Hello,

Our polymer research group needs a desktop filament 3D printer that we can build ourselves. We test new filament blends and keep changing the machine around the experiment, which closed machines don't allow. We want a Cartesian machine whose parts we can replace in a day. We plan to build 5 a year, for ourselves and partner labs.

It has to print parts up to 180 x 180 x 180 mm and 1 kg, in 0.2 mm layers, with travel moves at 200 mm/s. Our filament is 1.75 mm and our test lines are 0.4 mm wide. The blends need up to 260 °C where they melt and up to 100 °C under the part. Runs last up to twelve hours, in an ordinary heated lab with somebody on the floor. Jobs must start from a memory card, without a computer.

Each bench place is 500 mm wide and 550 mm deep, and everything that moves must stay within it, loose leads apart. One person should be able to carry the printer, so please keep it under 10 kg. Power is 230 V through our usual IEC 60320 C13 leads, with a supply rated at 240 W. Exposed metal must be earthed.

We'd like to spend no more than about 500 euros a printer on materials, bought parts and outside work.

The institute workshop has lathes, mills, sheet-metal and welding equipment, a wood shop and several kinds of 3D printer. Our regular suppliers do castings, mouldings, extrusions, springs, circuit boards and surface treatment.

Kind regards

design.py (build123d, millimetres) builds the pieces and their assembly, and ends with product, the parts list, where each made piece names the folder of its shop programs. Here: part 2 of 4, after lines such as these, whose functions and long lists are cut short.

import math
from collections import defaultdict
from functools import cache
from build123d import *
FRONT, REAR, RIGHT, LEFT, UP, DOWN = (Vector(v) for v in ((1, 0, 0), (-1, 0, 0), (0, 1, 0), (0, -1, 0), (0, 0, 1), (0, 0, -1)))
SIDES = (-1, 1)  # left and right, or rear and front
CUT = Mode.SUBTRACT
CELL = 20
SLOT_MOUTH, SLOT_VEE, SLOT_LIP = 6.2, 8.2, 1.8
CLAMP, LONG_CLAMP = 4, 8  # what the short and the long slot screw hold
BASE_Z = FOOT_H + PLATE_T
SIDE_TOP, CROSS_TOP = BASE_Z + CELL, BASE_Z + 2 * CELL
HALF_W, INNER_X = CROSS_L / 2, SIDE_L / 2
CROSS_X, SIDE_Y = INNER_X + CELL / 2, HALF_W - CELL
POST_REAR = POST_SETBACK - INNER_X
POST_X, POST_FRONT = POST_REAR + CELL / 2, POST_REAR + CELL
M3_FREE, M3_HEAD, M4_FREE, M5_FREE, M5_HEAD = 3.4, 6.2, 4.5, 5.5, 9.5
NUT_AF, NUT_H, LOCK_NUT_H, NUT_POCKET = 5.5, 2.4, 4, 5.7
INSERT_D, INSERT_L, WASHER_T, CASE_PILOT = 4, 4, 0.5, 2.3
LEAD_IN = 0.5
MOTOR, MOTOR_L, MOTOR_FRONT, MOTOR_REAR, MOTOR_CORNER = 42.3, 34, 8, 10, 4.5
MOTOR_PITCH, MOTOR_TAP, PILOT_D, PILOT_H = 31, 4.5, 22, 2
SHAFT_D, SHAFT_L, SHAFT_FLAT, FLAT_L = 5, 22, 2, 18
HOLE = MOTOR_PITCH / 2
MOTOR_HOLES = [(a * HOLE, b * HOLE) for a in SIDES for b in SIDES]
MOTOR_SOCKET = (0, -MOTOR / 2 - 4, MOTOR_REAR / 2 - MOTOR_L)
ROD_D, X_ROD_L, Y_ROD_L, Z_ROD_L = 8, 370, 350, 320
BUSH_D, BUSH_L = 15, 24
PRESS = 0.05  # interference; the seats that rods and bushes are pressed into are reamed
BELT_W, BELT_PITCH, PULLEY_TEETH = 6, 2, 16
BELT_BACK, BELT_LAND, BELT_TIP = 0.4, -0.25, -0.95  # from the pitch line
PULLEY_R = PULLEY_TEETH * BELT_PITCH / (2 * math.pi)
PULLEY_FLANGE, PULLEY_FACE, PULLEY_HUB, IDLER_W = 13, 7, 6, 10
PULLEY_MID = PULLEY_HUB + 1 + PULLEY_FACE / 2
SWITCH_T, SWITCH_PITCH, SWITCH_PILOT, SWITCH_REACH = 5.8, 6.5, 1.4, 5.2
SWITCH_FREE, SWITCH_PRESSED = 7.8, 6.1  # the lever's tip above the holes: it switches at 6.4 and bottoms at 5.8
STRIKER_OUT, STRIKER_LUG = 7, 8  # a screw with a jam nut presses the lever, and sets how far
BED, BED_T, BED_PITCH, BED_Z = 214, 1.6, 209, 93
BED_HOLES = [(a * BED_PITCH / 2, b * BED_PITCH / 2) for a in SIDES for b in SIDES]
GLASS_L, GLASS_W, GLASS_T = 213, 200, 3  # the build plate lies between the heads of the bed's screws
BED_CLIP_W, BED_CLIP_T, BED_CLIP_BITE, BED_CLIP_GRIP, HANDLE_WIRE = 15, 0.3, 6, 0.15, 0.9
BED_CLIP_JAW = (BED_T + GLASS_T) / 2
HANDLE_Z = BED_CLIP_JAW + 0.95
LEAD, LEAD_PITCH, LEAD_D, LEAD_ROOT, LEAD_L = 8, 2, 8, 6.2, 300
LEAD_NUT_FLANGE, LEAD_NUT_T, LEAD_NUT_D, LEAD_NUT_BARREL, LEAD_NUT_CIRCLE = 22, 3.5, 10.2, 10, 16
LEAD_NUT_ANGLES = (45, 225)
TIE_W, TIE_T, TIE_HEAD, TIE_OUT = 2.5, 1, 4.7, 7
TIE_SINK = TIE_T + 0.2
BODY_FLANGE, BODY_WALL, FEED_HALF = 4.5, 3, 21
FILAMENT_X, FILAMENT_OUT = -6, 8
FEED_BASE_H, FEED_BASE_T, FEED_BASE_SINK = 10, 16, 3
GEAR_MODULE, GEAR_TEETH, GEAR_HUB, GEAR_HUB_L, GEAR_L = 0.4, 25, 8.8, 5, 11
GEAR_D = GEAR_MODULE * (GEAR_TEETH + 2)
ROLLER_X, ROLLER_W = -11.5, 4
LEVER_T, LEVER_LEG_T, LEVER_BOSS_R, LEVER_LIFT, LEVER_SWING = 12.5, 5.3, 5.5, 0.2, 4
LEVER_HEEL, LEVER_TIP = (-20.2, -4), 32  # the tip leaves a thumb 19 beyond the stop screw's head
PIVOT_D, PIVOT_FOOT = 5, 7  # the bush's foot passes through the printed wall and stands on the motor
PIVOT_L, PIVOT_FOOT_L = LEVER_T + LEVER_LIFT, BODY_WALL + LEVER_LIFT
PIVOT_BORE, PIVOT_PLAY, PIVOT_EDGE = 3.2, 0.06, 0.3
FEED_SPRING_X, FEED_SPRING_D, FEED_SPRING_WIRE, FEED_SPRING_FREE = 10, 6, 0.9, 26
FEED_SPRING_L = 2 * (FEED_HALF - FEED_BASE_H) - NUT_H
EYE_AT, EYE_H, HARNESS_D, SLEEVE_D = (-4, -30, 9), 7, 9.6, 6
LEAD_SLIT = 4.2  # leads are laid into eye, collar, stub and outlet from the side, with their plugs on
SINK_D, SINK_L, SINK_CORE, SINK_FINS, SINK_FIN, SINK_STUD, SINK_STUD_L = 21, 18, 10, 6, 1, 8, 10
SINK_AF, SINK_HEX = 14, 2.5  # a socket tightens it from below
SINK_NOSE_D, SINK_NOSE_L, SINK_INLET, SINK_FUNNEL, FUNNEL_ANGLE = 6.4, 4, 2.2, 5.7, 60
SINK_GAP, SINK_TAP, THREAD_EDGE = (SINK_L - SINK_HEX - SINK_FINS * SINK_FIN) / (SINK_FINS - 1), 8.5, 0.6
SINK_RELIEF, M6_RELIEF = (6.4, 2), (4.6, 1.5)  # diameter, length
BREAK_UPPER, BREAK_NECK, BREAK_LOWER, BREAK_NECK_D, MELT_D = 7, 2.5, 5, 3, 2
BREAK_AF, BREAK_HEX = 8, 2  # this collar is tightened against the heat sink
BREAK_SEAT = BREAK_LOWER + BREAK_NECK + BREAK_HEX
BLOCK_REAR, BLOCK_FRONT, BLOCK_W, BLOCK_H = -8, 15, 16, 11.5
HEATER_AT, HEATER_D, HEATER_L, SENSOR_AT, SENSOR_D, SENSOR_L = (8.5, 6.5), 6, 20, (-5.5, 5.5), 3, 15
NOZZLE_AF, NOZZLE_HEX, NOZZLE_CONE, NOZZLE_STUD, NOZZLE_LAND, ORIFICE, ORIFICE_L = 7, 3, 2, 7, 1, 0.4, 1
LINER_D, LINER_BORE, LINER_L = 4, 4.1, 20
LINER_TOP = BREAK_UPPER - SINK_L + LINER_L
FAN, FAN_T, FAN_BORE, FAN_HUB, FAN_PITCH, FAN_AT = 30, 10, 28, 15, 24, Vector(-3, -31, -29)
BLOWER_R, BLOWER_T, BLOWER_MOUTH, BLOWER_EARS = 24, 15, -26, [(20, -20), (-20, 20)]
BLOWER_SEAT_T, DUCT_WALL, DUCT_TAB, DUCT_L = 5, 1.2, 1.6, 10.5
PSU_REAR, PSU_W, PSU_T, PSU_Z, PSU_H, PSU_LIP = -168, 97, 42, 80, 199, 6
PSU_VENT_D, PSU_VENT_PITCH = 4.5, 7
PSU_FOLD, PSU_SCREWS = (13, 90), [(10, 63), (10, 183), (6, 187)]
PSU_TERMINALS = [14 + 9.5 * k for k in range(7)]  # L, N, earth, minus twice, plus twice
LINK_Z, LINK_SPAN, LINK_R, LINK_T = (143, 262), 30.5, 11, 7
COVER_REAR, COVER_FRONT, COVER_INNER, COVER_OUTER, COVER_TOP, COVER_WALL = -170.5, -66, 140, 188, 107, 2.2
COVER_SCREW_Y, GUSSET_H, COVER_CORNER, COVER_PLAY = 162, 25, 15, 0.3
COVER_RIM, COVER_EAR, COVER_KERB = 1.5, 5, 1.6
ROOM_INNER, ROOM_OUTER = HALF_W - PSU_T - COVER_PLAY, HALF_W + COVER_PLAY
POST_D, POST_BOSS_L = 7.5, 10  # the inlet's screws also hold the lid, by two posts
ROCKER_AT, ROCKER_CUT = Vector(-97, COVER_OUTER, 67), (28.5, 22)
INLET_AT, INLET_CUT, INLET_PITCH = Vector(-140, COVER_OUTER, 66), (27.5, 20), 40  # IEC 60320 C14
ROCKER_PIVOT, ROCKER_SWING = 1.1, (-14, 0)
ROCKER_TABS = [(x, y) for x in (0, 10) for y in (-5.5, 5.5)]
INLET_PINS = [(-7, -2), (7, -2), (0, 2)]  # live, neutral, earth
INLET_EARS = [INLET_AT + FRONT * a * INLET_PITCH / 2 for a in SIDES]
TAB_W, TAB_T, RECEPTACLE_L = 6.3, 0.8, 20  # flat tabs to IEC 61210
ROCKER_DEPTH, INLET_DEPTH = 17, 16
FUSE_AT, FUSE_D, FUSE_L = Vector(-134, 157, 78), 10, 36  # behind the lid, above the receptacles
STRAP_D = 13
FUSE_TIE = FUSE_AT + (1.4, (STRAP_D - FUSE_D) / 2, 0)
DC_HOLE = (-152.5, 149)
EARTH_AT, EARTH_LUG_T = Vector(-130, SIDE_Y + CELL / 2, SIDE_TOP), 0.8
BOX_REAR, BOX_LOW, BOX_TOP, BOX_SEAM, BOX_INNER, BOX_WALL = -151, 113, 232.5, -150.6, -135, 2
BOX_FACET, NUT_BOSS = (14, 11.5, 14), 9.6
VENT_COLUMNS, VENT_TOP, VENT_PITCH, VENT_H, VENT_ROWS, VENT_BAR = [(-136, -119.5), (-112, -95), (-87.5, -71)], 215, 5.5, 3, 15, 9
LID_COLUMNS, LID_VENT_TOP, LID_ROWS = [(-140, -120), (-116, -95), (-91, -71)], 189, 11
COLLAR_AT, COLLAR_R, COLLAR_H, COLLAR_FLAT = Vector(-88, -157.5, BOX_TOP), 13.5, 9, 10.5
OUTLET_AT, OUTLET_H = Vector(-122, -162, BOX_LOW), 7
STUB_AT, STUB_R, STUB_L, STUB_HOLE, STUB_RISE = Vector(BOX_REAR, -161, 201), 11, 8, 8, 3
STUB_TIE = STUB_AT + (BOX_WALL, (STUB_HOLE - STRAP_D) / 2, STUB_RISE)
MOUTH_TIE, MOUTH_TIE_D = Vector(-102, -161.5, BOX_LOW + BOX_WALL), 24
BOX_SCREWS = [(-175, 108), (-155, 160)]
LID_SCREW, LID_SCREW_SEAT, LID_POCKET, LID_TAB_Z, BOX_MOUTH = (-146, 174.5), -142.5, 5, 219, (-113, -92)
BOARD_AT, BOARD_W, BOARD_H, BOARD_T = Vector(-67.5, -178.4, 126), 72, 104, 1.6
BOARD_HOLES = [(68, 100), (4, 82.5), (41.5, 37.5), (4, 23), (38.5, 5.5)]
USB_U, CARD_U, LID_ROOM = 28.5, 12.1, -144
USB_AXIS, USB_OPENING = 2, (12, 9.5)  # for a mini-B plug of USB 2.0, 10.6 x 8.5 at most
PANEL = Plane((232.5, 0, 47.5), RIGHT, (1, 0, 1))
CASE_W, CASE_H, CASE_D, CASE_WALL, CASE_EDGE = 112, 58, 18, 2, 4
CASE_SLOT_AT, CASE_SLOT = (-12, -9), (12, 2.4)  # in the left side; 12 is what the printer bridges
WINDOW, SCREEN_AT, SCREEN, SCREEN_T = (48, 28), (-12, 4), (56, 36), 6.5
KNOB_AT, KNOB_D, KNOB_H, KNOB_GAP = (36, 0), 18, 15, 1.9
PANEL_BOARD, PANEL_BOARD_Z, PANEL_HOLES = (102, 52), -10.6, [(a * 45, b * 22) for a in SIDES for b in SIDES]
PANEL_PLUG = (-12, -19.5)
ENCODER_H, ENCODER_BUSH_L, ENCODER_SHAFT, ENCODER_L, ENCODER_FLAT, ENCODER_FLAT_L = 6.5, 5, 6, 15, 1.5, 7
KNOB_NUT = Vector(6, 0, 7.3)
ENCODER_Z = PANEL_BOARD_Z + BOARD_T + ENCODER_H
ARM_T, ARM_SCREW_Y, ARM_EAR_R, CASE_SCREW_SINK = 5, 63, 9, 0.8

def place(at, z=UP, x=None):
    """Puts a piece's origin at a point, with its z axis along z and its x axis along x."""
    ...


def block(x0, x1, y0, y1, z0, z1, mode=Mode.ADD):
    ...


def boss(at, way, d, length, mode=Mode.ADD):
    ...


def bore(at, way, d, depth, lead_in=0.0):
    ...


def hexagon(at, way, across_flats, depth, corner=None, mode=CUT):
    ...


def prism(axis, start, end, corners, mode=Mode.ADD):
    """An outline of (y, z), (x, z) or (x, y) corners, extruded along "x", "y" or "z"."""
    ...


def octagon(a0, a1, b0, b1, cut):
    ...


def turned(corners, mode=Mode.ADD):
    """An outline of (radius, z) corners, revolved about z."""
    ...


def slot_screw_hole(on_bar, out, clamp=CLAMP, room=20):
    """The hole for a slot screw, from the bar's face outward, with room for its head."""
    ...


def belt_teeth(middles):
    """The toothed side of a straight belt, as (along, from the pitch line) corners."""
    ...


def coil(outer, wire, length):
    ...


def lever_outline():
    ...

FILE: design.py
def make_feeder_lever():
    under = FEED_HALF - FEED_BASE_H
    with BuildPart() as lever:
        extrude(lever_outline(), amount=LEVER_T, dir=UP)
        block(-FEED_HALF - 1, 0, LEVER_HEEL[1], under, LEVER_LEG_T, LEVER_T, CUT)
        bore((-HOLE, HOLE, 0), UP, PIVOT_D, LEVER_T)
        bore((ROLLER_X, 0, 0), UP, 3, LEVER_LEG_T)
        bore((FILAMENT_X, FEED_HALF, FILAMENT_OUT - LEVER_LIFT), LEFT, 2.5, FEED_BASE_H + 3)
        bore((FEED_SPRING_X, FEED_HALF, FILAMENT_OUT - LEVER_LIFT), LEFT, 4.5, FEED_BASE_H)
    return lever.part


def make_pivot_bush():
    """Its origin lies on the motor's face."""
    r, foot, hole, top = (PIVOT_D - PIVOT_PLAY) / 2, PIVOT_FOOT / 2, PIVOT_BORE / 2, PIVOT_FOOT_L + PIVOT_L
    with BuildPart() as bush:
        turned([(hole, 0), (foot - PIVOT_EDGE, 0), (foot, PIVOT_EDGE), (foot, PIVOT_FOOT_L), (r, PIVOT_FOOT_L), (r, top - PIVOT_EDGE), (r - PIVOT_EDGE, top), (hole, top)])
    return bush.part


def make_drive_gear():
    pitch_r, slope = GEAR_MODULE * GEAR_TEETH / 2, math.radians(20)
    involute = lambda r: math.tan(t := math.acos(min(1, pitch_r * math.cos(slope) / r))) - t
    flank = [(r, math.pi / (2 * GEAR_TEETH) + involute(pitch_r) - involute(r)) for r in (pitch_r - 1.25 * GEAR_MODULE, pitch_r, GEAR_D / 2)]
    tooth = [(r, -t) for r, t in flank] + flank[::-1]
    with BuildPart() as gear:
        boss((0, 0, 0), UP, GEAR_HUB, GEAR_HUB_L)
        prism("z", GEAR_HUB_L, GEAR_L, [(r * math.cos(t + k * math.tau / GEAR_TEETH), r * math.sin(t + k * math.tau / GEAR_TEETH)) for k in range(GEAR_TEETH) for r, t in tooth])
        bore((0, 0, 0), UP, SHAFT_D, GEAR_L)
        bore((0, 0, GEAR_HUB_L / 2), FRONT, 3, GEAR_HUB)
    return gear.part


def make_feed_spring():
    return coil(FEED_SPRING_D, FEED_SPRING_WIRE, FEED_SPRING_L)


def make_heat_sink():
    """Its origin is the shoulder under its stud; the guide tube lies between its nose and the heat break."""
    stud, nose, top, (relief_d, relief_l) = SINK_STUD / 2, SINK_NOSE_D / 2, SINK_STUD_L + SINK_NOSE_L, SINK_RELIEF
    fins, funnel = SINK_HEX - SINK_L, (SINK_FUNNEL - SINK_INLET) / 2 / math.tan(math.radians(FUNNEL_ANGLE / 2))
    with BuildPart() as sink:
        turned([(LINER_BORE / 2, fins), (SINK_D / 2, fins), (SINK_D / 2, 0), (relief_d / 2, 0), (relief_d / 2, relief_l), (stud, relief_l), (stud, SINK_STUD_L - stud + nose),
                (nose, SINK_STUD_L), (nose, top), (SINK_FUNNEL / 2, top), (SINK_INLET / 2, top - funnel),
                (SINK_INLET / 2, LINER_TOP + 0.3 * (LINER_BORE - SINK_INLET)), (LINER_BORE / 2, LINER_TOP)])
        hexagon((0, 0, fins), DOWN, SINK_AF, SINK_HEX, FRONT, Mode.ADD)
        for k in range(SINK_FINS - 1):
            z = fins + SINK_FIN + k * (SINK_FIN + SINK_GAP)
            turned([(SINK_CORE / 2, z), (SINK_D, z), (SINK_D, z + SINK_GAP), (SINK_CORE / 2, z + SINK_GAP)], CUT)
        bore((0, 0, -SINK_L), UP, 6, SINK_TAP)
        bore((0, 0, -SINK_L), UP, 5, SINK_TAP + 1.5)
    return sink.part


def make_heat_break():
    """Its origin is the end that meets the nozzle."""
    (relief_d, relief_l), top, edge = M6_RELIEF, BREAK_SEAT + BREAK_UPPER, THREAD_EDGE
    with BuildPart() as throat:
        turned([(0, 0), (3 - edge, 0), (3, edge), (3, BREAK_LOWER), (BREAK_NECK_D / 2, BREAK_LOWER), (BREAK_NECK_D / 2, BREAK_SEAT), (relief_d / 2, BREAK_SEAT),
                (relief_d / 2, BREAK_SEAT + relief_l), (3, BREAK_SEAT + relief_l), (3, top - edge), (3 - edge, top), (0, top)])
        hexagon((0, 0, BREAK_SEAT), DOWN, BREAK_AF, BREAK_HEX, FRONT, Mode.ADD)
        bore((0, 0, 0), UP, MELT_D, top)
    return throat.part


def make_heater_block():
    """Its origin lies on the nozzle's axis, at the underside."""
    with BuildPart() as heater:
        block(BLOCK_REAR, BLOCK_FRONT, -BLOCK_W / 2, BLOCK_W / 2, 0, BLOCK_H)
        bore((0, 0, 0), UP, 6, BLOCK_H)
        for (x, z), d in ((HEATER_AT, HEATER_D), (SENSOR_AT, SENSOR_D)):
            bore((x, -BLOCK_W / 2, z), RIGHT, d, BLOCK_W)
            bore((x, 0, 0), UP, 3, z)
    return heater.part


def make_nozzle():
    """Its origin is the shoulder above its hexagon."""
    (relief_d, relief_l), tip = M6_RELIEF, -NOZZLE_HEX - NOZZLE_CONE
    with BuildPart() as nozzle:
        hexagon((0, 0, 0), DOWN, NOZZLE_AF, NOZZLE_HEX, FRONT, Mode.ADD)
        turned([(0, tip), (NOZZLE_LAND / 2, tip), (NOZZLE_LAND / 2 + NOZZLE_CONE, -NOZZLE_HEX), (relief_d / 2, 0), (relief_d / 2, relief_l), (3, relief_l),
                (3, NOZZLE_STUD - THREAD_EDGE), (3 - THREAD_EDGE, NOZZLE_STUD), (0, NOZZLE_STUD)])
        turned([(0, tip), (ORIFICE / 2, tip), (ORIFICE / 2, tip + ORIFICE_L), (MELT_D / 2, tip + ORIFICE_L + 0.5), (MELT_D / 2, NOZZLE_STUD), (0, NOZZLE_STUD)], CUT)
    return nozzle.part


def make_guide_tube():
    with BuildPart() as tube:
        boss((0, 0, 0), UP, LINER_D, LINER_L)
        bore((0, 0, 0), UP, MELT_D, LINER_L)
    return tube.part


def make_fan_duct():
    """In the blower's axes: the air leaves along -y and turns toward the nozzle; the lip stays 6 off the heater block."""
    w, mouth, left, right, ear = DUCT_WALL, BLOWER_MOUTH, -25 - DUCT_WALL, -5 + DUCT_WALL, BLOWER_EARS[0]
    lip = mouth - DUCT_L
    with BuildPart() as duct:
        prism("x", left, right, [(mouth, 0), (mouth, BLOWER_T + DUCT_TAB), (mouth - 3, BLOWER_T + DUCT_TAB), (lip - 4.6, 4.6), (lip, 0)])
        prism("x", left + w, right - w, [(mouth, w), (mouth, BLOWER_T), (mouth - 2.8, BLOWER_T), (lip - 4.8, 2.5), (lip - 3.5, w)], CUT)
        block(left + w, right - w, lip - w, lip, 0, w, CUT)  # the floor ends square
        block(left, ear[0] + 4, mouth, ear[1] + 3.5, BLOWER_T, BLOWER_T + DUCT_TAB)
        bore((*ear, BLOWER_T), UP, M3_FREE, DUCT_TAB)
    return duct.part


# ---------------------------------------------------------------- supply, box and display


def supply_room(play):
    """The (x, z) corners of the room in the supply's cover, with this play round the supply."""
    rear, front, floor = PSU_REAR - play, PSU_REAR + PSU_W + play, CROSS_TOP + COVER_WALL
    corner = COVER_FRONT - COVER_CORNER - 1 - COVER_PLAY + play
    return [(rear, floor), (corner, floor), (front, floor + front - corner), (front, COVER_TOP), (rear, COVER_TOP)]


def make_supply_cover():
    """In the frame's axes, like the box and the two lids. Its inner side is open for wiring."""
    low, room, inner = CROSS_TOP, supply_room(COVER_PLAY), COVER_INNER - COVER_RIM
    (x0, floor), (corner, _), (x1, _) = room[:3]
    side = [(COVER_REAR, low), (COVER_FRONT - COVER_CORNER, low), (COVER_FRONT, low + COVER_CORNER), (COVER_FRONT, COVER_TOP), (COVER_REAR, COVER_TOP)]
    with BuildPart() as cover:
        prism("y", inner, COVER_OUTER + 1, side)
        chamfer(cover.edges().filter_by(Axis.Z), 1)
        block(COVER_REAR + 4.5, COVER_FRONT - 4.5, COVER_OUTER, COVER_OUTER + 1, low, COVER_TOP, CUT)  # leaves a rib on each corner
        prism("y", COVER_INNER + 1.5, COVER_OUTER - 1.5, [(COVER_REAR + 1, low), (COVER_REAR + 1, low + GUSSET_H), (COVER_REAR, low + GUSSET_H), (-INNER_X - CELL, low + 3), (-INNER_X - CELL, low)])
        prism("x", x1, COVER_FRONT - 1, [(inner, COVER_TOP), (inner + 16, COVER_TOP), (inner + 11, COVER_TOP + COVER_EAR), (inner + 2, COVER_TOP + COVER_EAR), (inner, COVER_TOP + 3)])
        prism("y", inner, ROOM_OUTER, room, CUT)
        block(x0, corner + COVER_KERB, inner, COVER_INNER, low + 1, floor + COVER_KERB)  # the lid's lower edge stands behind this kerb
        for x, way in ((x0, 1), (x1, -1)):  # ledges that the supply stands on
            prism("y", ROOM_INNER + COVER_PLAY, ROOM_OUTER, [(x, PSU_Z), (x + 3 * way, PSU_Z), (x + 3 * way, PSU_Z - 1), (x, PSU_Z - 4)])
        for at, (wide, high) in ((ROCKER_AT, ROCKER_CUT), (INLET_AT, INLET_CUT)):
            block(at.X - wide / 2, at.X + wide / 2, ROOM_OUTER - 4, COVER_OUTER, at.Z - high / 2, at.Z + high / 2, CUT)
        for x, _, z in INLET_EARS:
            block(x - POST_D / 2, x + POST_D / 2, ROOM_OUTER - POST_BOSS_L, ROOM_OUTER, floor, z + POST_D / 2)
            bore((x, COVER_OUTER, z), LEFT, M3_FREE, COVER_OUTER - ROOM_OUTER + POST_BOSS_L)
        block(FUSE_TIE.X - 12, FUSE_TIE.X + 12, FUSE_AT.Y + 3, ROOM_OUTER, FUSE_AT.Z - 1.6, FUSE_AT.Z + 1.6)  # shelf for the fuse holder
        bore(FUSE_AT + REAR * FUSE_L / 2, FRONT, FUSE_D, FUSE_L)
        with BuildSketch(Plane(place(FUSE_TIE + FRONT * 0.6, FRONT))):
            Circle(STRAP_D / 2 + TIE_T + 0.3)
            Circle(STRAP_D / 2, mode=CUT)
        extrude(amount=TIE_W + 1, mode=CUT)
        bore((*DC_HOLE, low), UP, 9, COVER_WALL, LEAD_IN)
        slot_screw_hole((-CROSS_X, COVER_SCREW_Y, low), UP, room=GUSSET_H)
    return cover.part


def make_supply_lid():
    """The cover's inner side: with it off, a driver reaches the supply's terminals and a hand the fuse."""
    tip = ROOM_OUTER - POST_BOSS_L
    with BuildPart() as lid:
        prism("y", COVER_INNER + COVER_PLAY, ROOM_INNER, supply_room(0.1))
        for x, _, z in INLET_EARS:
            boss((x, ROOM_INNER, z), RIGHT, POST_D, tip - ROOM_INNER)
            bore((x, tip, z), LEFT, INSERT_D, INSERT_L + 2)
    return lid.part


def make_supply_link():
    """Its origin lies on the slot screw, at the upright's face."""
    with BuildPart() as link:
        with BuildSketch() as outline:
            RectangleRounded(CELL, 2 * LINK_R + 4, 5)
            with Locations((LINK_SPAN / 2 + 3, 0)):
                SlotCenterToCenter(LINK_SPAN - 6, 2 * LINK_R)
        extrude(amount=LINK_T)
        chamfer(link.faces().sort_by(Axis.Z)[-1].edges(), 1.2)
        slot_screw_hole((0, 0, 0), UP)
        bore((LINK_SPAN, 0, 0), UP, M4_FREE, LINK_T)
        bore((LINK_SPAN, 0, CLAMP), UP, 8.2, LINK_T)
    return link.part


def box_shell(face, inward, depth):
    """An open tray with its two rear corners cut off; face is the y of its floor."""
    with BuildPart() as tray:
        for inset, mode in ((0, Mode.ADD), (BOX_WALL, CUT)):
            with BuildPart(mode=mode):
                block(BOX_REAR + inset, POST_REAR - inset, face + inward * inset, face + inward * depth, BOX_LOW + inset, BOX_TOP - inset)
                for z, way in ((BOX_LOW, 1), (BOX_TOP, -1)):
                    normal = Vector(1 / BOX_FACET[0], inward / BOX_FACET[1], way / BOX_FACET[2]).normalized()
                    split(bisect_by=Plane(Vector(BOX_REAR + BOX_FACET[0], face, z) + normal * inset, z_dir=normal))
    return tray.part


def on_board(u, v, height=0.0):
    """A point of the controller, at a height above its parts side."""
    return BOARD_AT + (-u, BOARD_T + height, v)


def make_box():
    face, floor = -HALF_W, BOX_WALL - HALF_W
    nuts = [on_board(u, v) for u, v in BOARD_HOLES]
    usb, card = on_board(USB_U, BOARD_H, USB_AXIS), on_board(CARD_U, BOARD_H)
    with BuildPart() as box:
        add(box_shell(face, 1, BOX_SEAM - face))
        block(POST_REAR - CLAMP, POST_REAR, face, BOX_SEAM, BOX_LOW, BOX_TOP)
        prism("x", POST_REAR - CLAMP, POST_REAR, [(face, BOX_LOW), (face, BOX_LOW - 7), (face + 4, BOX_LOW - 11), (face + 16, BOX_LOW - 11), (face + 24, BOX_LOW)])
        prism("y", face, floor, [(POST_REAR, BOX_LOW), (POST_REAR, BOX_LOW - 7), (POST_REAR - 8, BOX_LOW - 7), (POST_REAR - 15, BOX_LOW)])
        for at in nuts:
            boss((at.X, face, at.Z), RIGHT, NUT_BOSS, 4)
            boss((at.X, face, at.Z), RIGHT, 7, BOARD_AT.Y - face)
            bore((at.X, face, at.Z), RIGHT, M3_FREE, BOARD_AT.Y - face)
            hexagon((at.X, face, at.Z), RIGHT, NUT_POCKET, NUT_H, UP)
        boss((LID_SCREW[0], face, LID_SCREW[1]), RIGHT, 9, BOX_SEAM - face)
        bore((LID_SCREW[0], face, LID_SCREW[1]), RIGHT, M3_FREE, BOX_SEAM - face)
        hexagon((LID_SCREW[0], face, LID_SCREW[1]), RIGHT, NUT_POCKET, LID_POCKET, UP)
        boss(COLLAR_AT, UP, 2 * COLLAR_R, COLLAR_H)
        chamfer(box.edges().group_by(Axis.Z)[-1], 4.5)
        block(COLLAR_AT.X - COLLAR_R, COLLAR_AT.X + COLLAR_R, face, COLLAR_AT.Y - COLLAR_FLAT, BOX_TOP, BOX_TOP + COLLAR_H, CUT)  # a flat beside the USB plug and the card
        bore(COLLAR_AT + UP * COLLAR_H, DOWN, HARNESS_D, COLLAR_H + BOX_WALL, 1)
        boss(OUTLET_AT, UP, HARNESS_D + 4, OUTLET_H)
        block(OUTLET_AT.X - 2, OUTLET_AT.X + 2, face, OUTLET_AT.Y, BOX_LOW, BOX_LOW + OUTLET_H)
        bore(OUTLET_AT, UP, HARNESS_D, OUTLET_H)
        for a in SIDES:  # ways for a cable tie
            block(COLLAR_AT.X + a * 7.5, COLLAR_AT.X + a * 9.5, COLLAR_AT.Y - COLLAR_R, COLLAR_AT.Y + COLLAR_R, BOX_TOP + 2, BOX_TOP + 5, CUT)
            block(COLLAR_AT.X + a * 7.5, COLLAR_AT.X + a * 9.5, COLLAR_AT.Y - 4, COLLAR_AT.Y + 1, BOX_TOP + 5, BOX_TOP + COLLAR_H, CUT)
        boss(STUB_AT, REAR, 2 * STUB_R - 1, STUB_L)
        block(BOX_REAR - STUB_L, BOX_REAR, STUB_AT.Y - STUB_R - 4, STUB_AT.Y - 6, STUB_AT.Z - 13, STUB_AT.Z - 4)
        bore(STUB_AT + (-STUB_L, 0, STUB_RISE), FRONT, STUB_HOLE, STUB_L + BOX_WALL, 1)
        for at, z0, z1 in ((COLLAR_AT, -BOX_WALL, COLLAR_H), (OUTLET_AT, 0, OUTLET_H)):  # slits toward the lid, which shuts them
            block(at.X - LEAD_SLIT / 2, at.X + LEAD_SLIT / 2, at.Y, BOX_INNER, at.Z + z0, at.Z + z1, CUT)
        block(BOX_REAR - STUB_L, BOX_REAR + BOX_WALL, STUB_AT.Y, BOX_INNER, STUB_AT.Z + STUB_RISE - LEAD_SLIT / 2, STUB_AT.Z + STUB_RISE + LEAD_SLIT / 2, CUT)
        block(usb.X - USB_OPENING[0] / 2, usb.X + USB_OPENING[0] / 2, usb.Y - USB_OPENING[1] / 2, usb.Y + USB_OPENING[1] / 2, BOX_TOP - BOX_WALL, BOX_TOP, CUT)
        block(card.X - 7, card.X + 7, card.Y, card.Y + 3.4, BOX_TOP - BOX_WALL, BOX_TOP, CUT)  # microSD: pushed, the card springs 3 out of its recess
        block(card.X - 9, card.X + 9, card.Y - 3, card.Y + 8, BOX_TOP - 1, BOX_TOP, CUT)
        block(*BOX_MOUTH, -170, BOX_SEAM, BOX_LOW, BOX_LOW + BOX_WALL, CUT)
        x, y, z = MOUTH_TIE + LEFT * (MOUTH_TIE_D / 2 - 0.2)  # the leads in the mouth and in the stub are tied to ribs
        block(x - 2, x + 2, floor, y + 3, z, z + 6.2)
        block(x - 2, x + 2, y - 2, y, z, z + TIE_HEAD, CUT)
        x, y, z = STUB_TIE + LEFT * (STRAP_D / 2 - 0.4)
        block(x, x + 7, floor, STUB_AT.Y - STUB_HOLE / 2, z - 2, z + 2)
        block(x, x + TIE_HEAD, y - 2, y, z - 2, z + 2, CUT)
        for y, z in BOX_SCREWS:
            bore((POST_REAR, y, z), REAR, M5_FREE, CLAMP)
        bore((BOX_REAR, *BOX_SCREWS[1]), FRONT, 6, BOX_WALL)  # lets the key reach the upper screw
        with BuildSketch(Plane.XZ.offset(-face)):
            for x0, x1 in VENT_COLUMNS:
                with Locations(*[((x0 + x1) / 2, VENT_TOP - k * VENT_PITCH) for k in range(VENT_ROWS) if k != VENT_BAR]):
                    Rectangle(x1 - x0, VENT_H)
            with Locations(*[(at.X, at.Z) for at in nuts]):
                Circle(NUT_BOSS / 2 + 0.3, mode=CUT)
        extrude(amount=-BOX_WALL, mode=CUT)
    return box.part


def make_box_lid():
    inner_face, tab = -SIDE_Y + CELL, (LID_TAB_Z - 13, BOX_TOP)
    with BuildPart() as lid:
        add(box_shell(BOX_INNER, -1, BOX_INNER - BOX_SEAM))
        block(POST_REAR, POST_FRONT - 1.5, inner_face, BOX_INNER, *tab)
        block(POST_REAR - 4, POST_REAR, inner_face, BOX_INNER, *tab)
        slot_screw_hole((POST_X, inner_face, LID_TAB_Z), RIGHT)
        boss((LID_SCREW[0], BOX_INNER, LID_SCREW[1]), LEFT, 9, BOX_INNER - BOX_SEAM)
        bore((LID_SCREW[0], BOX_INNER, LID_SCREW[1]), LEFT, M3_FREE, BOX_INNER - BOX_SEAM)
        bore((LID_SCREW[0], BOX_INNER, LID_SCREW[1]), LEFT, M3_HEAD, BOX_INNER - LID_SCREW_SEAT)
        for z, way in ((BOX_LOW + BOX_WALL, 1), (BOX_TOP - BOX_WALL, -1)):  # tongues that locate it in the box
            x = -82 if way > 0 else -120
            block(x - 8, x + 8, BOX_SEAM, BOX_INNER - BOX_WALL, z, z + way * 2)
            block(x - 8, x + 8, BOX_SEAM - 3, BOX_SEAM, z + way * 0.3, z + way * 2)
        with BuildSketch(Plane.XZ.offset(-BOX_INNER)):
            for x0, x1 in LID_COLUMNS:
                with Locations(*[((x0 + x1) / 2, LID_VENT_TOP - k * VENT_PITCH) for k in range(LID_ROWS)]):
                    Rectangle(x1 - x0, VENT_H)
        extrude(amount=BOX_WALL, mode=CUT)
    return lid.part


def make_controller():
    with BuildPart() as board:
        block(0, BOARD_W, 0, BOARD_H, 0, BOARD_T)
        for u, v in BOARD_HOLES:
            bore((u, v, 0), UP, 3.2, BOARD_T)
    return board.part


def make_display_case():
    """Display pieces lie in the axes of the sloping face, z pointing out of it."""
    w, h, wall = CASE_W / 2, CASE_H / 2, CASE_WALL
    with BuildPart() as case:
        prism("z", -CASE_D, 0, octagon(-w, w, -h, h, 2))
        chamfer(case.faces().sort_by(Axis.Z)[-1].edges(), CASE_EDGE - 1.5)
        prism("z", -CASE_D, -wall - 1, octagon(wall - w, w - wall, wall - h, h - wall, 1), CUT)
        block(wall + 1 - w, w - wall - 1, wall + 1 - h, h - wall - 1, -wall - 1, -wall, CUT)
        block(SCREEN_AT[0] - WINDOW[0] / 2, SCREEN_AT[0] + WINDOW[0] / 2, SCREEN_AT[1] - WINDOW[1] / 2, SCREEN_AT[1] + WINDOW[1] / 2, -wall, 0, CUT)
        bore((*KNOB_AT, 0), DOWN, 8, wall)
        with BuildSketch(Plane.YZ.offset(-w)):
            with Locations(CASE_SLOT_AT):
                Rectangle(*CASE_SLOT)
        extrude(amount=wall, mode=CUT)
        for x, y in PANEL_HOLES:
            boss((x, y, -wall), DOWN, 7, -wall - PANEL_BOARD_Z - BOARD_T)
            bore((x, y, PANEL_BOARD_Z + BOARD_T), UP, CASE_PILOT, 6.5)
    return case.part


def on_panel(x, z):
    """A point of the frame's side view, as (y, z) in the display's axes."""
    point = PANEL.to_local_coords(Vector(x, 0, z))
    return point.Y, point.Z


def make_display_back():
    w, h, under, bar_face = CASE_W / 2, CASE_H / 2, -CASE_D - CASE_WALL, INNER_X + CELL
    slot_z = BASE_Z + CELL / 2
    with BuildPart() as back:
        prism("z", under, -CASE_D, octagon(-w, w, -h, h, 2))
        for a in SIDES:
            prism("x", a * (w - ARM_T), a * w, [(h - 2, under), on_panel(bar_face, slot_z + 14), on_panel(bar_face, slot_z - 9), on_panel(bar_face + 10, slot_z - 9), on_panel(bar_face + 18, slot_z - 3), (-16, under)])
            prism("x", a * w, a * ARM_SCREW_Y, [on_panel(bar_face + dx, slot_z + dz) for dx, dz in ((0, ARM_EAR_R), (0, -ARM_EAR_R), (LONG_CLAMP, -ARM_EAR_R), (LONG_CLAMP, ARM_EAR_R))])
            ear, out = (a * ARM_SCREW_Y, *on_panel(bar_face, slot_z)), PANEL.to_local_coords(PANEL.origin + FRONT)
            boss(ear, out, 2 * ARM_EAR_R - 0.4, LONG_CLAMP)
            bore(ear, out, M5_FREE, LONG_CLAMP)
            bore((a * w, *on_panel(207, 31)), FRONT * -a, 12, ARM_T)
        for x, y in PANEL_HOLES:
            bore((x, y, under), UP, 3.2, CASE_WALL)
            bore((x, y, under), UP, M3_HEAD, CASE_SCREW_SINK)
        block(PANEL_PLUG[0] - 11.5, PANEL_PLUG[0] + 11.5, PANEL_PLUG[1] - 5.5, PANEL_PLUG[1] + 5.5, under, -CASE_D, CUT)
    return back.part


def make_display_spacer():
    """Holds the board on the case's posts."""
    with BuildPart() as spacer:
        boss((0, 0, 0), UP, 7, CASE_D + PANEL_BOARD_Z)
        bore((0, 0, 0), UP, 3.2, CASE_D + PANEL_BOARD_Z)
    return spacer.part


def make_display_board():
    with BuildPart() as board:
        block(-PANEL_BOARD[0] / 2, PANEL_BOARD[0] / 2, -PANEL_BOARD[1] / 2, PANEL_BOARD[1] / 2, 0, BOARD_T)
        for x, y in PANEL_HOLES:
            bore((x, y, 0), UP, 3.2, BOARD_T)
        with BuildSketch():  # slots for the encoder's lugs
            with Locations(*[(KNOB_AT[0], KNOB_AT[1] + b * 5.6) for b in SIDES]):
                SlotOverall(2.8, 1.5)
        extrude(amount=BOARD_T, mode=CUT)
    return board.part


def make_knob():
    socket = ENCODER_Z + ENCODER_L - KNOB_GAP
    with BuildPart() as knob:
        with BuildSketch():
            Circle(KNOB_D / 2)
            with PolarLocations(KNOB_D / 2 + 2.6, 6):
                Circle(4, mode=CUT)
        extrude(amount=KNOB_H)
        with BuildSketch():  # D-shaped socket for the encoder's shaft
            Circle(ENCODER_SHAFT / 2 + 0.1)
            with Locations((ENCODER_FLAT + 3.2, 0)):
                Rectangle(6, 8, mode=CUT)
        extrude(amount=socket, mode=CUT)
        bore((0, 0, 0), UP, 8.5, 4)
        hexagon(KNOB_NUT, REAR, NUT_POCKET, NUT_H + 0.3, UP)  # a trapped nut takes the set screw
        block(KNOB_NUT.X - NUT_H - 0.3, KNOB_NUT.X, -NUT_POCKET / 2, NUT_POCKET / 2, 0, KNOB_NUT.Z, CUT)
        bore(UP * KNOB_NUT.Z, FRONT, M3_FREE, KNOB_D)
    return knob.part


# ---------------------------------------------------------------- bought parts


def socket_screw(d, length, head_d, head_h, key, crown):
    """The face under the head lies on z = 0, the shank points down."""
    r, tip = d / 2, 0.12 * d
    with BuildPart() as screw:
        turned([(0, -length), (r - tip, -length), (r, tip - length), (r, 0), (head_d / 2, 0), (head_d / 2, head_h - crown[1]), (head_d / 2 - crown[0], head_h), (0, head_h)])
        hexagon((0, 0, head_h), DOWN, key, min(0.55 * d, head_h - 0.2), FRONT)
    return screw.part


def make_slot_screw(length):
    return socket_screw(5, length, 8.8, 1.5, 3, (0.4, 0.4))


def make_cap_screw(length):
    return socket_screw(3, length, 5.5, 3, 2.5, (0.25, 0.3))


def make_button_screw(d, length):
    return socket_screw(d, length, 1.9 * d, 0.55 * d, 0.64 * d, (0.45 * d, 0.42 * d))


def make_countersunk_screw(length):
    with BuildPart() as screw:
        turned([(0, -length), (1.2, -length), (1.5, 0.3 - length), (1.5, -1.86), (3.36, 0), (0, 0)])
        hexagon((0, 0, 0), DOWN, 2, 1.1, FRONT)
    return screw.part


def make_tapping_screw(d, length):
    with BuildPart() as screw:
        turned([(0, -length), (0.1 * d, -length), (d / 2, 0.8 * d - length), (d / 2, 0), (0.95 * d, 0), (0.95 * d, 0.48 * d), (0.62 * d, 0.83 * d), (0, 0.83 * d)])
        for wide, deep in ((0.5, 0.1), (0.1, 0.5)):
            block(-wide * d, wide * d, -deep * d, deep * d, 0.45 * d, d, CUT)
    return screw.part


def make_set_screw(d, length):
    with BuildPart() as screw:
        turned([(0, -length), (0.38 * d, -length), (d / 2, 0.12 * d - length), (d / 2, 0), (0, 0)])
        hexagon((0, 0, 0), DOWN, d / 2, 0.39 * d, FRONT)
    return screw.part


def make_nut():
    with BuildPart() as nut:
        hexagon((0, 0, 0), UP, NUT_AF, NUT_H, FRONT, Mode.ADD)
        bore((0, 0, 0), UP, 3, NUT_H)
    return nut.part


def make_lock_nut():
    with BuildPart() as nut:
        add(make_nut())
        turned([(1.5, NUT_H), (2.6, NUT_H), (2.6, LOCK_NUT_H - 0.4), (2.2, LOCK_NUT_H), (1.5, LOCK_NUT_H)])
    return nut.part


def ring(outer, inner, z0, z1):
    with BuildPart() as part:
        boss((0, 0, z0), UP, outer, z1 - z0)
        bore((0, 0, z0), UP, inner, z1 - z0)
    return part.part


def make_roller_ring():
    """The outer ring of a 623 bearing, with its shields."""
    with BuildPart() as outer:
        turned([(2.63, 0.3), (4, 0.3), (4, 0), (5, 0), (5, ROLLER_W), (4, ROLLER_W), (4, ROLLER_W - 0.3), (2.63, ROLLER_W - 0.3)])
    return outer.part


def make_slot_nut():
    """Hammer nut: its shoulders bear under the slot's lips on z = 0, the slot runs along x."""
    with BuildPart() as nut:
        prism("x", -2.9, 2.9, [(-5, 0), (-5, -2.1), (-4, -3.1), (4, -3.1), (5, -2.1), (5, 0), (2.9, 0), (2.9, 1.3), (-2.9, 1.3), (-2.9, 0)])
        bore((0, 0, 1.3), DOWN, 5, 4.4)
    return nut.part


def motor_slice(z0, z1):
    prism("z", z0, z1, octagon(-MOTOR / 2, MOTOR / 2, -MOTOR / 2, MOTOR / 2, MOTOR_CORNER))

def make_motor_caps():
    """The flange's face lies on z = 0, the shaft points up and the socket to -y."""
    with BuildPart() as caps:
        motor_slice(-MOTOR_L, MOTOR_REAR - MOTOR_L)
        chamfer(caps.faces().sort_by(Axis.Z)[0].edges(), 0.8)
        motor_slice(-MOTOR_FRONT, 0)
        boss((0, 0, 0), UP, PILOT_D, PILOT_H)
        block(-8, 8, MOTOR_SOCKET[1], -MOTOR / 2, MOTOR_SOCKET[2] - 3.5, MOTOR_SOCKET[2] + 3.5)
        bore((0, 0, PILOT_H), DOWN, SHAFT_D + 0.1, PILOT_H + MOTOR_FRONT - 1)
        bore((0, 0, -MOTOR_L), UP, 8.5, 3)
        for x, y in MOTOR_HOLES:
            bore((x, y, 0), DOWN, 3, MOTOR_TAP)
            bore((x, y, -MOTOR_L), UP, 6.4, 2.5)
            boss((x, y, 0.6 - MOTOR_L), UP, 5.2, 1.9)
            hexagon((x, y, 0.6 - MOTOR_L), UP, 2, 1.2, FRONT)
    return caps.part


def make_motor_stator():
    with BuildPart() as stator:
        prism("z", MOTOR_REAR - MOTOR_L, -MOTOR_FRONT, octagon(-MOTOR / 2, MOTOR / 2, -MOTOR / 2, MOTOR / 2, MOTOR_CORNER + 1.5))
    return stator.part


def make_motor_shaft():
    with BuildPart() as shaft:
        boss((0, 0, SHAFT_L), DOWN, SHAFT_D, SHAFT_L + MOTOR_FRONT - 1.2)
        chamfer(shaft.edges().group_by(Axis.Z)[-1], 0.3)
        block(SHAFT_FLAT, SHAFT_D, -SHAFT_D, SHAFT_D, SHAFT_L - FLAT_L, SHAFT_L, CUT)
    return shaft.part


def toothed_rim(middle):
    """Sixteen GT2 teeth between two flanges."""
    with BuildSketch(Plane.XY.offset(middle - PULLEY_FACE / 2)) as teeth:
        Circle(PULLEY_R + BELT_LAND)
        with PolarLocations(PULLEY_R + BELT_LAND, PULLEY_TEETH, 180 / PULLEY_TEETH):
            Rectangle(1.6, 1.3, mode=CUT)
    extrude(teeth.sketch, amount=PULLEY_FACE)
    for way in (UP, DOWN):
        boss(UP * middle + way * PULLEY_FACE / 2, way, PULLEY_FLANGE, 1)


def make_pulley():
    with BuildPart() as pulley:
        toothed_rim(PULLEY_MID)
        boss((0, 0, 0), UP, PULLEY_FLANGE, PULLEY_HUB)
        bore((0, 0, 0), UP, SHAFT_D, 2 * PULLEY_MID)
        for way in (FRONT, RIGHT):
            bore((0, 0, PULLEY_HUB / 2), way, 3, PULLEY_FLANGE)
    return pulley.part


def make_idler_wheel():
    with BuildPart() as wheel:
        toothed_rim(0)
        bore((0, 0, -IDLER_W), UP, 5.1, 2 * IDLER_W)
    return wheel.part


def make_belt(centres):
    """Round two like pulleys on the x axis."""
    half_turn = PULLEY_TEETH * BELT_PITCH / 2

    def along(s, h):
        lap, s = divmod(s, centres + half_turn)
        turn, r = max(0, s - centres) / PULLEY_R, PULLEY_R + h
        x, y = min(s, centres) + r * math.sin(turn), r * math.cos(turn)
        return (centres - x, -y) if lap == 1 else (x, y)

    with BuildPart() as belt:
        with BuildSketch():
            with Locations((centres / 2, 0)):
                SlotCenterToCenter(centres, 2 * (PULLEY_R + BELT_BACK))
            Polygon(*[along(s, h) for s, h in belt_teeth(range(1, round(2 * (centres + half_turn)), BELT_PITCH))][::-1], align=None, mode=CUT)
        extrude(amount=BELT_W / 2, both=True)
    return belt.part


def make_bush():
    r, half = BUSH_D / 2, BUSH_L / 2
    side = [(ROD_D / 2 + 0.02, half - 0.5), (r - 1.4, half - 0.5), (r - 1.4, half), (r - 0.3, half), (r, half - 0.3), (r, 8.75), (r - 0.35, 8.75), (r - 0.35, 7.65), (r, 7.65)]
    with BuildPart() as bush:
        turned([(x, -z) for x, z in side] + side[::-1])
    return bush.part


def make_bush_tie(back, turn=0):
    """A cable tie drawn round a bush along y and the piece behind it."""
    r = BUSH_D / 2
    with BuildPart() as tie:
        for grow, mode in ((TIE_T, Mode.ADD), (0, CUT)):
            boss((0, -TIE_W / 2, 0), RIGHT, 2 * (r + grow), TIE_W, mode)
            block(0, back - TIE_SINK + grow, -TIE_W / 2, TIE_W / 2, -r - grow, r + grow, mode)
        with Locations(Rot(0, turn, 0)):
            block(-r - 4, -r - 0.5, -2.3, 2.3, -2.3, 2.3)
    return tie.part


def make_round_tie(d):
    """A cable tie drawn round a bundle along z; the side of its head lies on z = 0."""
    with BuildPart() as tie:
        add(ring(d + 2 * TIE_T, d, (TIE_HEAD - TIE_W) / 2, (TIE_HEAD + TIE_W) / 2))
        block(d / 2 + 0.5, d / 2 + 4, -2.3, 2.3, 0, TIE_HEAD)
    return tie.part


def make_lead_screw():
    """Tr8 x 8 with four starts: a four-lobed section, twisted as it rises."""
    at = lambda d, angle: (d / 2 * math.cos(math.radians(angle)), d / 2 * math.sin(math.radians(angle)))
    with BuildSketch() as section:
        with BuildLine():
            for a in range(0, 360, 90):
                ThreePointArc(at(LEAD_D, a - 17), at(LEAD_D, a), at(LEAD_D, a + 17))
                Line(at(LEAD_D, a + 17), at(LEAD_ROOT, a + 30))
                Line(at(LEAD_ROOT, a + 30), at(LEAD_ROOT, a + 60))
                Line(at(LEAD_ROOT, a + 60), at(LEAD_D, a + 73))
        make_face()
    step = 2 * LEAD_PITCH
    half_turn = Solid.extrude_linear_with_rotation(section.face(), (0, 0, 0), (0, 0, step), 360 * step / LEAD)
    flanks = [f for f in half_turn.faces() if f.geom_type != GeomType.PLANE]
    return Solid(Shell([section.face(), *[Pos(0, 0, z) * f for z in range(0, LEAD_L, step) for f in flanks], Pos(0, 0, LEAD_L) * section.face()])).fix()


def make_lead_nut():
    """The underside of its flange lies on z = 0."""
    with BuildPart() as nut:
        boss((0, 0, -LEAD_NUT_BARREL), UP, LEAD_NUT_D, LEAD_NUT_BARREL + LEAD_NUT_T + 1.5)
        boss((0, 0, 0), UP, LEAD_NUT_FLANGE, LEAD_NUT_T)
        bore((0, 0, -LEAD_NUT_BARREL), UP, LEAD_D + 0.1, 2 * LEAD_NUT_BARREL)
        with PolarLocations(LEAD_NUT_CIRCLE / 2, 4, LEAD_NUT_ANGLES[0]):
            Hole(3.5 / 2)
    return nut.part


def make_switch():
    """It lies on z = 0 with its holes on the x axis and its lever toward +y."""
    with BuildPart() as switch:
        block(-6.4, 6.4, -1.5, 5, 0, SWITCH_T)
        block(-5.6, -5.3, 2, 5, 1, SWITCH_T - 1, CUT)
        for a in SIDES:
            bore((a * SWITCH_PITCH / 2, 0, 0), UP, 2, SWITCH_T)
        for x in (-5, 0, 5):
            block(x - 0.45, x + 0.45, -5, -1.5, SWITCH_T / 2 - 0.2, SWITCH_T / 2 + 0.2)
    return switch.part


def make_switch_lever():
    with BuildPart() as lever:
        prism("z", 1, SWITCH_T - 1, [(-5.3, 2), (-5.3, 5.2), (SWITCH_REACH, SWITCH_FREE - 0.3), (SWITCH_REACH, SWITCH_FREE), (-5.6, 5.45), (-5.6, 2)])
    return lever.part


def make_fan_frame():
    """The outlet lies on z = 0."""
    with BuildPart() as frame:
        with BuildSketch():
            RectangleRounded(FAN, FAN, 3)
            Circle(FAN_BORE / 2, mode=CUT)
            with GridLocations(FAN_PITCH, FAN_PITCH, 2, 2):
                Circle(3.2 / 2, mode=CUT)
        extrude(amount=FAN_T)
        with BuildSketch():
            Circle(FAN_HUB / 2)
            with PolarLocations((FAN_HUB + FAN_BORE) / 4, 3, 90):
                Rectangle(7.5, 1.8)
        extrude(amount=2)
    return frame.part


def make_fan_rotor():
    with BuildPart() as rotor:
        boss((0, 0, 2.4), UP, FAN_HUB, 7)
        for k in range(7):
            with Locations(Rot(0, 0, k * 360 / 7) * Pos(10, 0, 5.9) * Rot(40, 0, 0)):
                Box(6.4, 6.5, 0.7)
    return rotor.part


def make_blower_housing():
    """Its back lies on z = 0, the inlet faces +z and the outlet -y."""
    with BuildPart() as housing:
        for inset, mode in ((0, Mode.ADD), (1, CUT)):
            boss((0, 0, inset), UP, 2 * (BLOWER_R - inset), BLOWER_T - 2 * inset, mode)
            block(-25 + inset, -5 - inset, BLOWER_MOUTH, 0, inset, BLOWER_T - inset, mode)
        bore((0, 0, BLOWER_T), DOWN, 32, 1)
        for x, y in BLOWER_EARS:
            boss((x, y, 0), UP, 7, BLOWER_T)
            boss((x * 0.89, y * 0.89, 0), UP, 4, BLOWER_T)
            bore((x, y, 0), UP, 3.5, BLOWER_T)
    return housing.part


def make_blower_wheel():
    with BuildPart() as wheel:
        boss((0, 0, 1.4), UP, 41, 1)
        boss((0, 0, 1.4), UP, 22, 10)
        with BuildSketch(Plane.XY.offset(2.4)):
            with PolarLocations(17.5, 24):
                Rectangle(5.5, 0.8, rotation=25)
        extrude(amount=10.8)
    return wheel.part


def make_cartridge(d, length):
    with BuildPart() as cartridge:
        boss((0, 0, 0), UP, d, length)
        chamfer(cartridge.edges().filter_by(GeomType.CIRCLE), 0.05 * d)
    return cartridge.part


def make_heater_board():
    with BuildPart() as board:
        block(-BED / 2, BED / 2, -BED / 2, BED / 2, 0, BED_T)
        for x, y in BED_HOLES:
            bore((x, y, 0), UP, 3.2, BED_T)
    return board.part


def make_glass():
    with BuildPart() as glass:
        with BuildSketch():
            RectangleRounded(GLASS_L, GLASS_W, 2)
        extrude(amount=GLASS_T)
    return glass.part


def make_bed_clip():
    """Its origin is the middle of the edge of glass and board, and its back points along x."""
    jaw, t, lip, half = BED_CLIP_JAW - BED_CLIP_GRIP, BED_CLIP_T, -BED_CLIP_BITE, BED_CLIP_W / 2
    side = [(1.5, jaw + t), (lip + 1, jaw), (lip - 1, jaw), (lip - 1, jaw + t), (lip + 1, jaw + t), (1.5 + t, jaw + 2 * t)]
    with BuildPart() as clip:
        prism("y", -half, half, side + [(x, -z) for x, z in side[::-1]])
        for c in SIDES:
            boss((lip, -3.3, c * HANDLE_Z), RIGHT, 2 * HANDLE_WIRE, 6.6)
            bore((lip, -3.3, c * HANDLE_Z), RIGHT, HANDLE_WIRE, 6.6)
    return clip.part


def make_clip_handle():
    """A wire loop on z = 0, with its ends on the y axis."""
    side = [(0, 1), (0, 5), (10, 2.2), (16, 4.5), (20, 2)]
    with BuildPart() as handle:
        with BuildLine() as wire:
            FilletPolyline(*side, *[(x, -y) for x, y in side[::-1]], radius=1)
        with BuildSketch(Plane(wire.line @ 0, z_dir=wire.line % 0)):
            Circle(HANDLE_WIRE / 2)
        sweep()
    return handle.part


def make_bed_sensor():
    with BuildPart() as sensor:
        block(-6, 6, -4, 4, -2, 0)
    return sensor.part


def vent_field(width, height):
    """Staggered holes about the origin."""
    rise = PSU_VENT_PITCH * math.sqrt(3) / 2
    across, rows = int(width / PSU_VENT_PITCH), int(height / rise)
    return [((i - (across - 1 - j % 2) / 2) * PSU_VENT_PITCH, (j - (rows - 1) / 2) * rise, 0) for j in range(rows) for i in range(across - j % 2)]


def make_supply_chassis():
    """The supply stands on end; its origin is the lower rear corner of its solid outer side."""
    top = PSU_H - PSU_LIP
    with BuildPart() as chassis:
        block(0, PSU_W, -1.5, 0, 0, PSU_H)
        block(PSU_W - 1.5, PSU_W, -PSU_T, 0, 0, PSU_H)
        block(0, PSU_W, -PSU_T, 0, top - 1, top)
        bore((6, 0, PSU_H - 2.5), LEFT, 4, 1.5)
        block(4, 8, -1.5, 0, PSU_H - 2.5, PSU_H, CUT)
        with BuildSketch(Plane.YZ.offset(PSU_FOLD[0])) as fold:  # the end wall, folded over from the outer side
            Polygon((0, top), (0, PSU_H), (-6, PSU_H), (-PSU_T + 6, top + 1.5), (-PSU_T, top + 1.5), (-PSU_T, top), align=None)
            fillet([v for v in fold.vertices() if v.X == -6], 20)
        extrude(amount=PSU_FOLD[1] - PSU_FOLD[0])
        for x, rise in ((7, 1.8), (PSU_W / 2, 4)):
            boss((x, -PSU_T / 2 - 4, top), UP, 5.5, rise)
            hexagon((x, -PSU_T / 2 - 4, top + rise), DOWN, 2, 1, FRONT)
        for x, z in PSU_SCREWS:  # sunk screws that hold its board
            bore((x, 0, z), LEFT, 4.4, 0.6)
            boss((x, -0.6, z), RIGHT, 3.4, 0.6)
        for z in LINK_Z:
            at = Vector(POST_X - LINK_SPAN - PSU_REAR, 0, z - PSU_Z)
            boss(at, LEFT, 8, 5)
            bore(at, LEFT, 4, 5)
    return chassis.part


def make_supply_hood():
    low, top, t = 18, PSU_H - PSU_LIP - 1, 0.6
    middle = (low + top) / 2
    panels = ((Plane(((PSU_W - 1.5) / 2, -PSU_T, middle), FRONT, RIGHT), PSU_W - 1.5), (Plane((0, -(PSU_T + 1.5) / 2, middle), RIGHT, FRONT), PSU_T - 1.5))
    with BuildPart() as hood:
        for plane, width in panels:
            vents = [Wire.make_circle(PSU_VENT_D / 2, Plane(at)) for at in vent_field(width - 10, top - low - 10)]
            extrude(plane * Face(Wire.make_rect(width, top - low), vents), amount=t, dir=plane.z_dir, clean=False)
    return hood.part


def make_supply_board():
    """With its transformer, capacitors, choke and terminals."""
    with BuildPart() as board:
        block(2, PSU_W - 1.5, -6.6, -5, 1, PSU_H - PSU_LIP - 3)
        block(36, 74, -36, -6.6, 84, 122)
        for x in (22, 44):
            boss((x, -6.6, 165), LEFT, 20, 30)
        for x in (50, 62, 74):
            boss((x, -6.6, 36), LEFT, 10, 22)
        boss((60, -6.6, 62), LEFT, 26, 18)
        block(12, 30, -24, -6.6, 30, 52)
        block(PSU_TERMINALS[0] - 5.5, PSU_TERMINALS[-1] + 5.5, -18, -6.6, 1, 15)
        for x in PSU_TERMINALS:
            boss((x, -18, 8), LEFT, 6.5, 2.5)
    return board.part


def flat_tab(x, y, depth):
    block(x - TAB_T / 2, x + TAB_T / 2, y - TAB_W / 2, y + TAB_W / 2, -depth - 9, -depth)


def make_receptacle():
    """Its mouth lies on z = 0, and its wire enters from below."""
    with BuildPart() as receptacle:
        prism("z", -12, 0, octagon(-2.2, 2.2, -4.3, 4.3, 1))
        boss((0, 0, -12), DOWN, 4.2, RECEPTACLE_L - 12)
        block((PRESS - TAB_T) / 2, (TAB_T - PRESS) / 2, -TAB_W / 2, TAB_W / 2, -9.5, 0, CUT)  # its rolled brass springs grip the tab
        bore((0, 0, -RECEPTACLE_L), UP, 2.6, RECEPTACLE_L - 9)
    return receptacle.part


def make_inlet():
    """The back of its flange lies on z = 0."""
    wide, high = INLET_CUT[0] / 2 - 0.2, INLET_CUT[1] / 2 - 0.2
    with BuildPart() as inlet:
        prism("z", 0, 3, [(-25, -3), (-15, -11), (15, -11), (25, -3), (25, 3), (15, 11), (-15, 11), (-25, 3)])
        block(-wide, wide, -high, high, -INLET_DEPTH, 0)
        prism("z", -13.5, 3, [(-12.3, -8.3), (12.3, -8.3), (12.3, 3.3), (7.3, 8.3), (-7.3, 8.3), (-12.3, 3.3)], CUT)
        for x, y in INLET_PINS:
            block(x - 1, x + 1, y - 2, y + 2, -14, 1.5)
            flat_tab(x, y, INLET_DEPTH)
        with Locations(*[(a * INLET_PITCH / 2, 0, 3) for a in SIDES]):
            CounterSinkHole(M3_FREE / 2, 3.36, counter_sink_angle=90)
    return inlet.part


def make_rocker_housing():
    """The underside of its rim lies on z = 0."""
    wide, high = ROCKER_CUT[0] / 2 - 0.15, ROCKER_CUT[1] / 2 - 0.15
    with BuildPart() as housing:
        prism("z", 0, 2.2, octagon(-15.5, 15.5, -12.5, 12.5, 0.8))
        block(-wide, wide, -high, high, -ROCKER_DEPTH, 0)
        for a in SIDES:
            prism("y", -4.8, 4.8, [(a * wide, -2.7), (a * (wide + 0.6), -2.7), (a * wide, -11)])
        block(1 - wide, wide - 1, 0.7 - high, high - 0.7, -5.6, 2.2, CUT)
        for x, y in ROCKER_TABS:
            flat_tab(x, y, ROCKER_DEPTH)
        bore((0, -high + 0.25, ROCKER_PIVOT), RIGHT, 1.3, 2 * high - 0.5)
    return housing.part


def make_rocker():
    with BuildPart() as rocker:
        prism("y", -10, 10, [(-12.3, -2.5), (12, -0.5), (12.3, 6), (0, 2.6), (-12.7, 2.6)])
        boss((0, -10.5, ROCKER_PIVOT), RIGHT, 1.2, 21)
    return rocker.part


def make_earth_lug():
    """A ring terminal; the barrel points along x."""
    with BuildPart() as lug:
        boss((0, 0, 0), UP, 10, EARTH_LUG_T)
        block(0, 9, -1.8, 1.8, 0, EARTH_LUG_T)
        boss((8, 0, 2), FRONT, 3.8, 7)
        bore((0, 0, 0), UP, 5.3, EARTH_LUG_T)
    return lug.part


def make_driver():
    """A plug-in stepper driver on its two socket strips, with its heat sink."""
    with BuildPart() as driver:
        for b in SIDES:
            block(-10.2, 10.2, b * 5.1, b * 7.6, 0, 8.5)
        block(-10.2, 10.2, -7.6, 7.6, 8.5, 10.1)
        block(-4.5, 4.5, -4.5, 4.5, 10.1, 12)
        for k in range(5):
            block(-4.5, 4.5, 2 * k - 4.5, 2 * k - 3.5, 12, 16)
    return driver.part


def make_screen():
    with BuildPart() as screen:
        block(-SCREEN[0] / 2, SCREEN[0] / 2, -SCREEN[1] / 2, SCREEN[1] / 2, 0, SCREEN_T)
    return screen.part


def make_encoder_body():
    """The seat under its bush lies on z = 0."""
    with BuildPart() as body:
        prism("z", -ENCODER_H, 0, octagon(-6, 6, -6.6, 6.6, 0.8))
        boss((0, 0, 0), UP, 7, ENCODER_BUSH_L)
        bore((0, 0, -3), UP, 5.1, ENCODER_BUSH_L + 3)
    return body.part


def make_encoder_shaft():
    shoulder = ENCODER_BUSH_L + 0.5
    with BuildPart() as shaft:
        turned([(0, -2.4), (2.5, -2.4), (2.5, shoulder), (3, shoulder), (3, ENCODER_L - 0.5), (2.5, ENCODER_L), (0, ENCODER_L)])
        block(ENCODER_FLAT, 4, -4, 4, ENCODER_L - ENCODER_FLAT_L, ENCODER_L, CUT)
    return shaft.part


def make_plug(ways, pitch):
    """A plug housing that lies on z = 0; its wires enter at the origin's end."""
    half, length, height = ways * pitch / 2 + 0.4, 3.2 * pitch, 1.6 * pitch
    with BuildPart() as plug:
        block(0, length, -half, half, 0, height)
        for b in SIDES:
            block(2, length, b * (half - 1.6), b * (half - 0.8), height, height + 0.8)
    return plug.part


# ---------------------------------------------------------------- where the copies stand, and how they go together

PLACES, BODIES, JOINS, BARS, STRIKERS = defaultdict(list), defaultdict(list, frame=[]), [], {}, {}


def copy(piece, at, body="frame"):
    PLACES[piece].append(at)
    BODIES[body].append(f"{piece}-{len(PLACES[piece])}")
    return BODIES[body][-1]


def joined(name, to, how):
    JOINS.append([name, to, how])
    return name


def put(names, way=None, travel=40):
    step = {"put": [names] if isinstance(names, str) else names}
    return step | {"from": tuple(way), "travel": travel} if way else step


def aside(group, steps, way, travel):
    return [{"group": group, "steps": steps}, put("@" + group, way, travel)]


def screws(piece, points, out, body="frame"):
    """Screws whose heads bear at these points and look along out."""
    length = int(piece.partition("x")[2] or 16)
    return put([copy(piece, place(at, out), body) for at in points], out, length + 30)


def nuts(points, out, corner, body="frame", piece="Nut M3"):
    """M3 nuts that bear at these points and stand along out."""
    return put([copy(piece, place(at, out, corner), body) for at in points], out, 10)


def inserts(piece, points, out, body):
    # The knurled inserts are pushed in hot, and the plastic sets round them
    return put([joined(copy("Insert M3", place(at, out), body), piece, "press") for at in points], out, 6)


def tied(piece, at, held, body="frame"):
    """A cable tie round these copies, or round leads alone."""
    tie = copy(piece, at, body)
    JOINS.extend([tie, name, "tie"] for name in held)
    return put(tie) | {"in_place": "tied"}


def striker(piece, head, out, body):
    """The screw whose head presses a home switch, with its insert and jam nut."""
    lug = head - out * STRIKER_OUT
    steps = [inserts(piece, [lug], out, body), nuts([lug], out, FRONT if out == DOWN else UP, body), screws("Cap screw M3x10", [head - out * 3], out, body)]
    STRIKERS[body] = BODIES[body][-1]
    return steps


def frame_bar(piece, at, length, way):
    """A bar is loaded with its slot nuts from one end before it goes in."""
    name, fittings = copy(piece, at), []
    BARS[name] = (Plane(at), length, fittings)
    return aside(name.lower().replace("-", " "), [put(name), put(fittings, Plane(at).z_dir, length)], way, 60)


def bar_under(point, out):
    for name, (plane, length, _) in BARS.items():
        inside = plane.to_local_coords(Vector(point) - out)
        if abs(inside.X) < CELL and abs(inside.Y) < CELL / 2 and abs(inside.Z) < length / 2:
            return name


def slot_screws(points, out, clamp=CLAMP):
    """Screws into slot nuts, at these points of a bar's face."""
    for at in points:
        plane, _, fittings = BARS[bar_under(at, out)]
        fittings.append(copy("Slot nut", place(Vector(at) - out * SLOT_LIP, out, plane.z_dir)))
    return put([copy(f"Slot screw M5x{clamp + 6}", place(Vector(at) + out * clamp, out)) for at in points], out, 20)
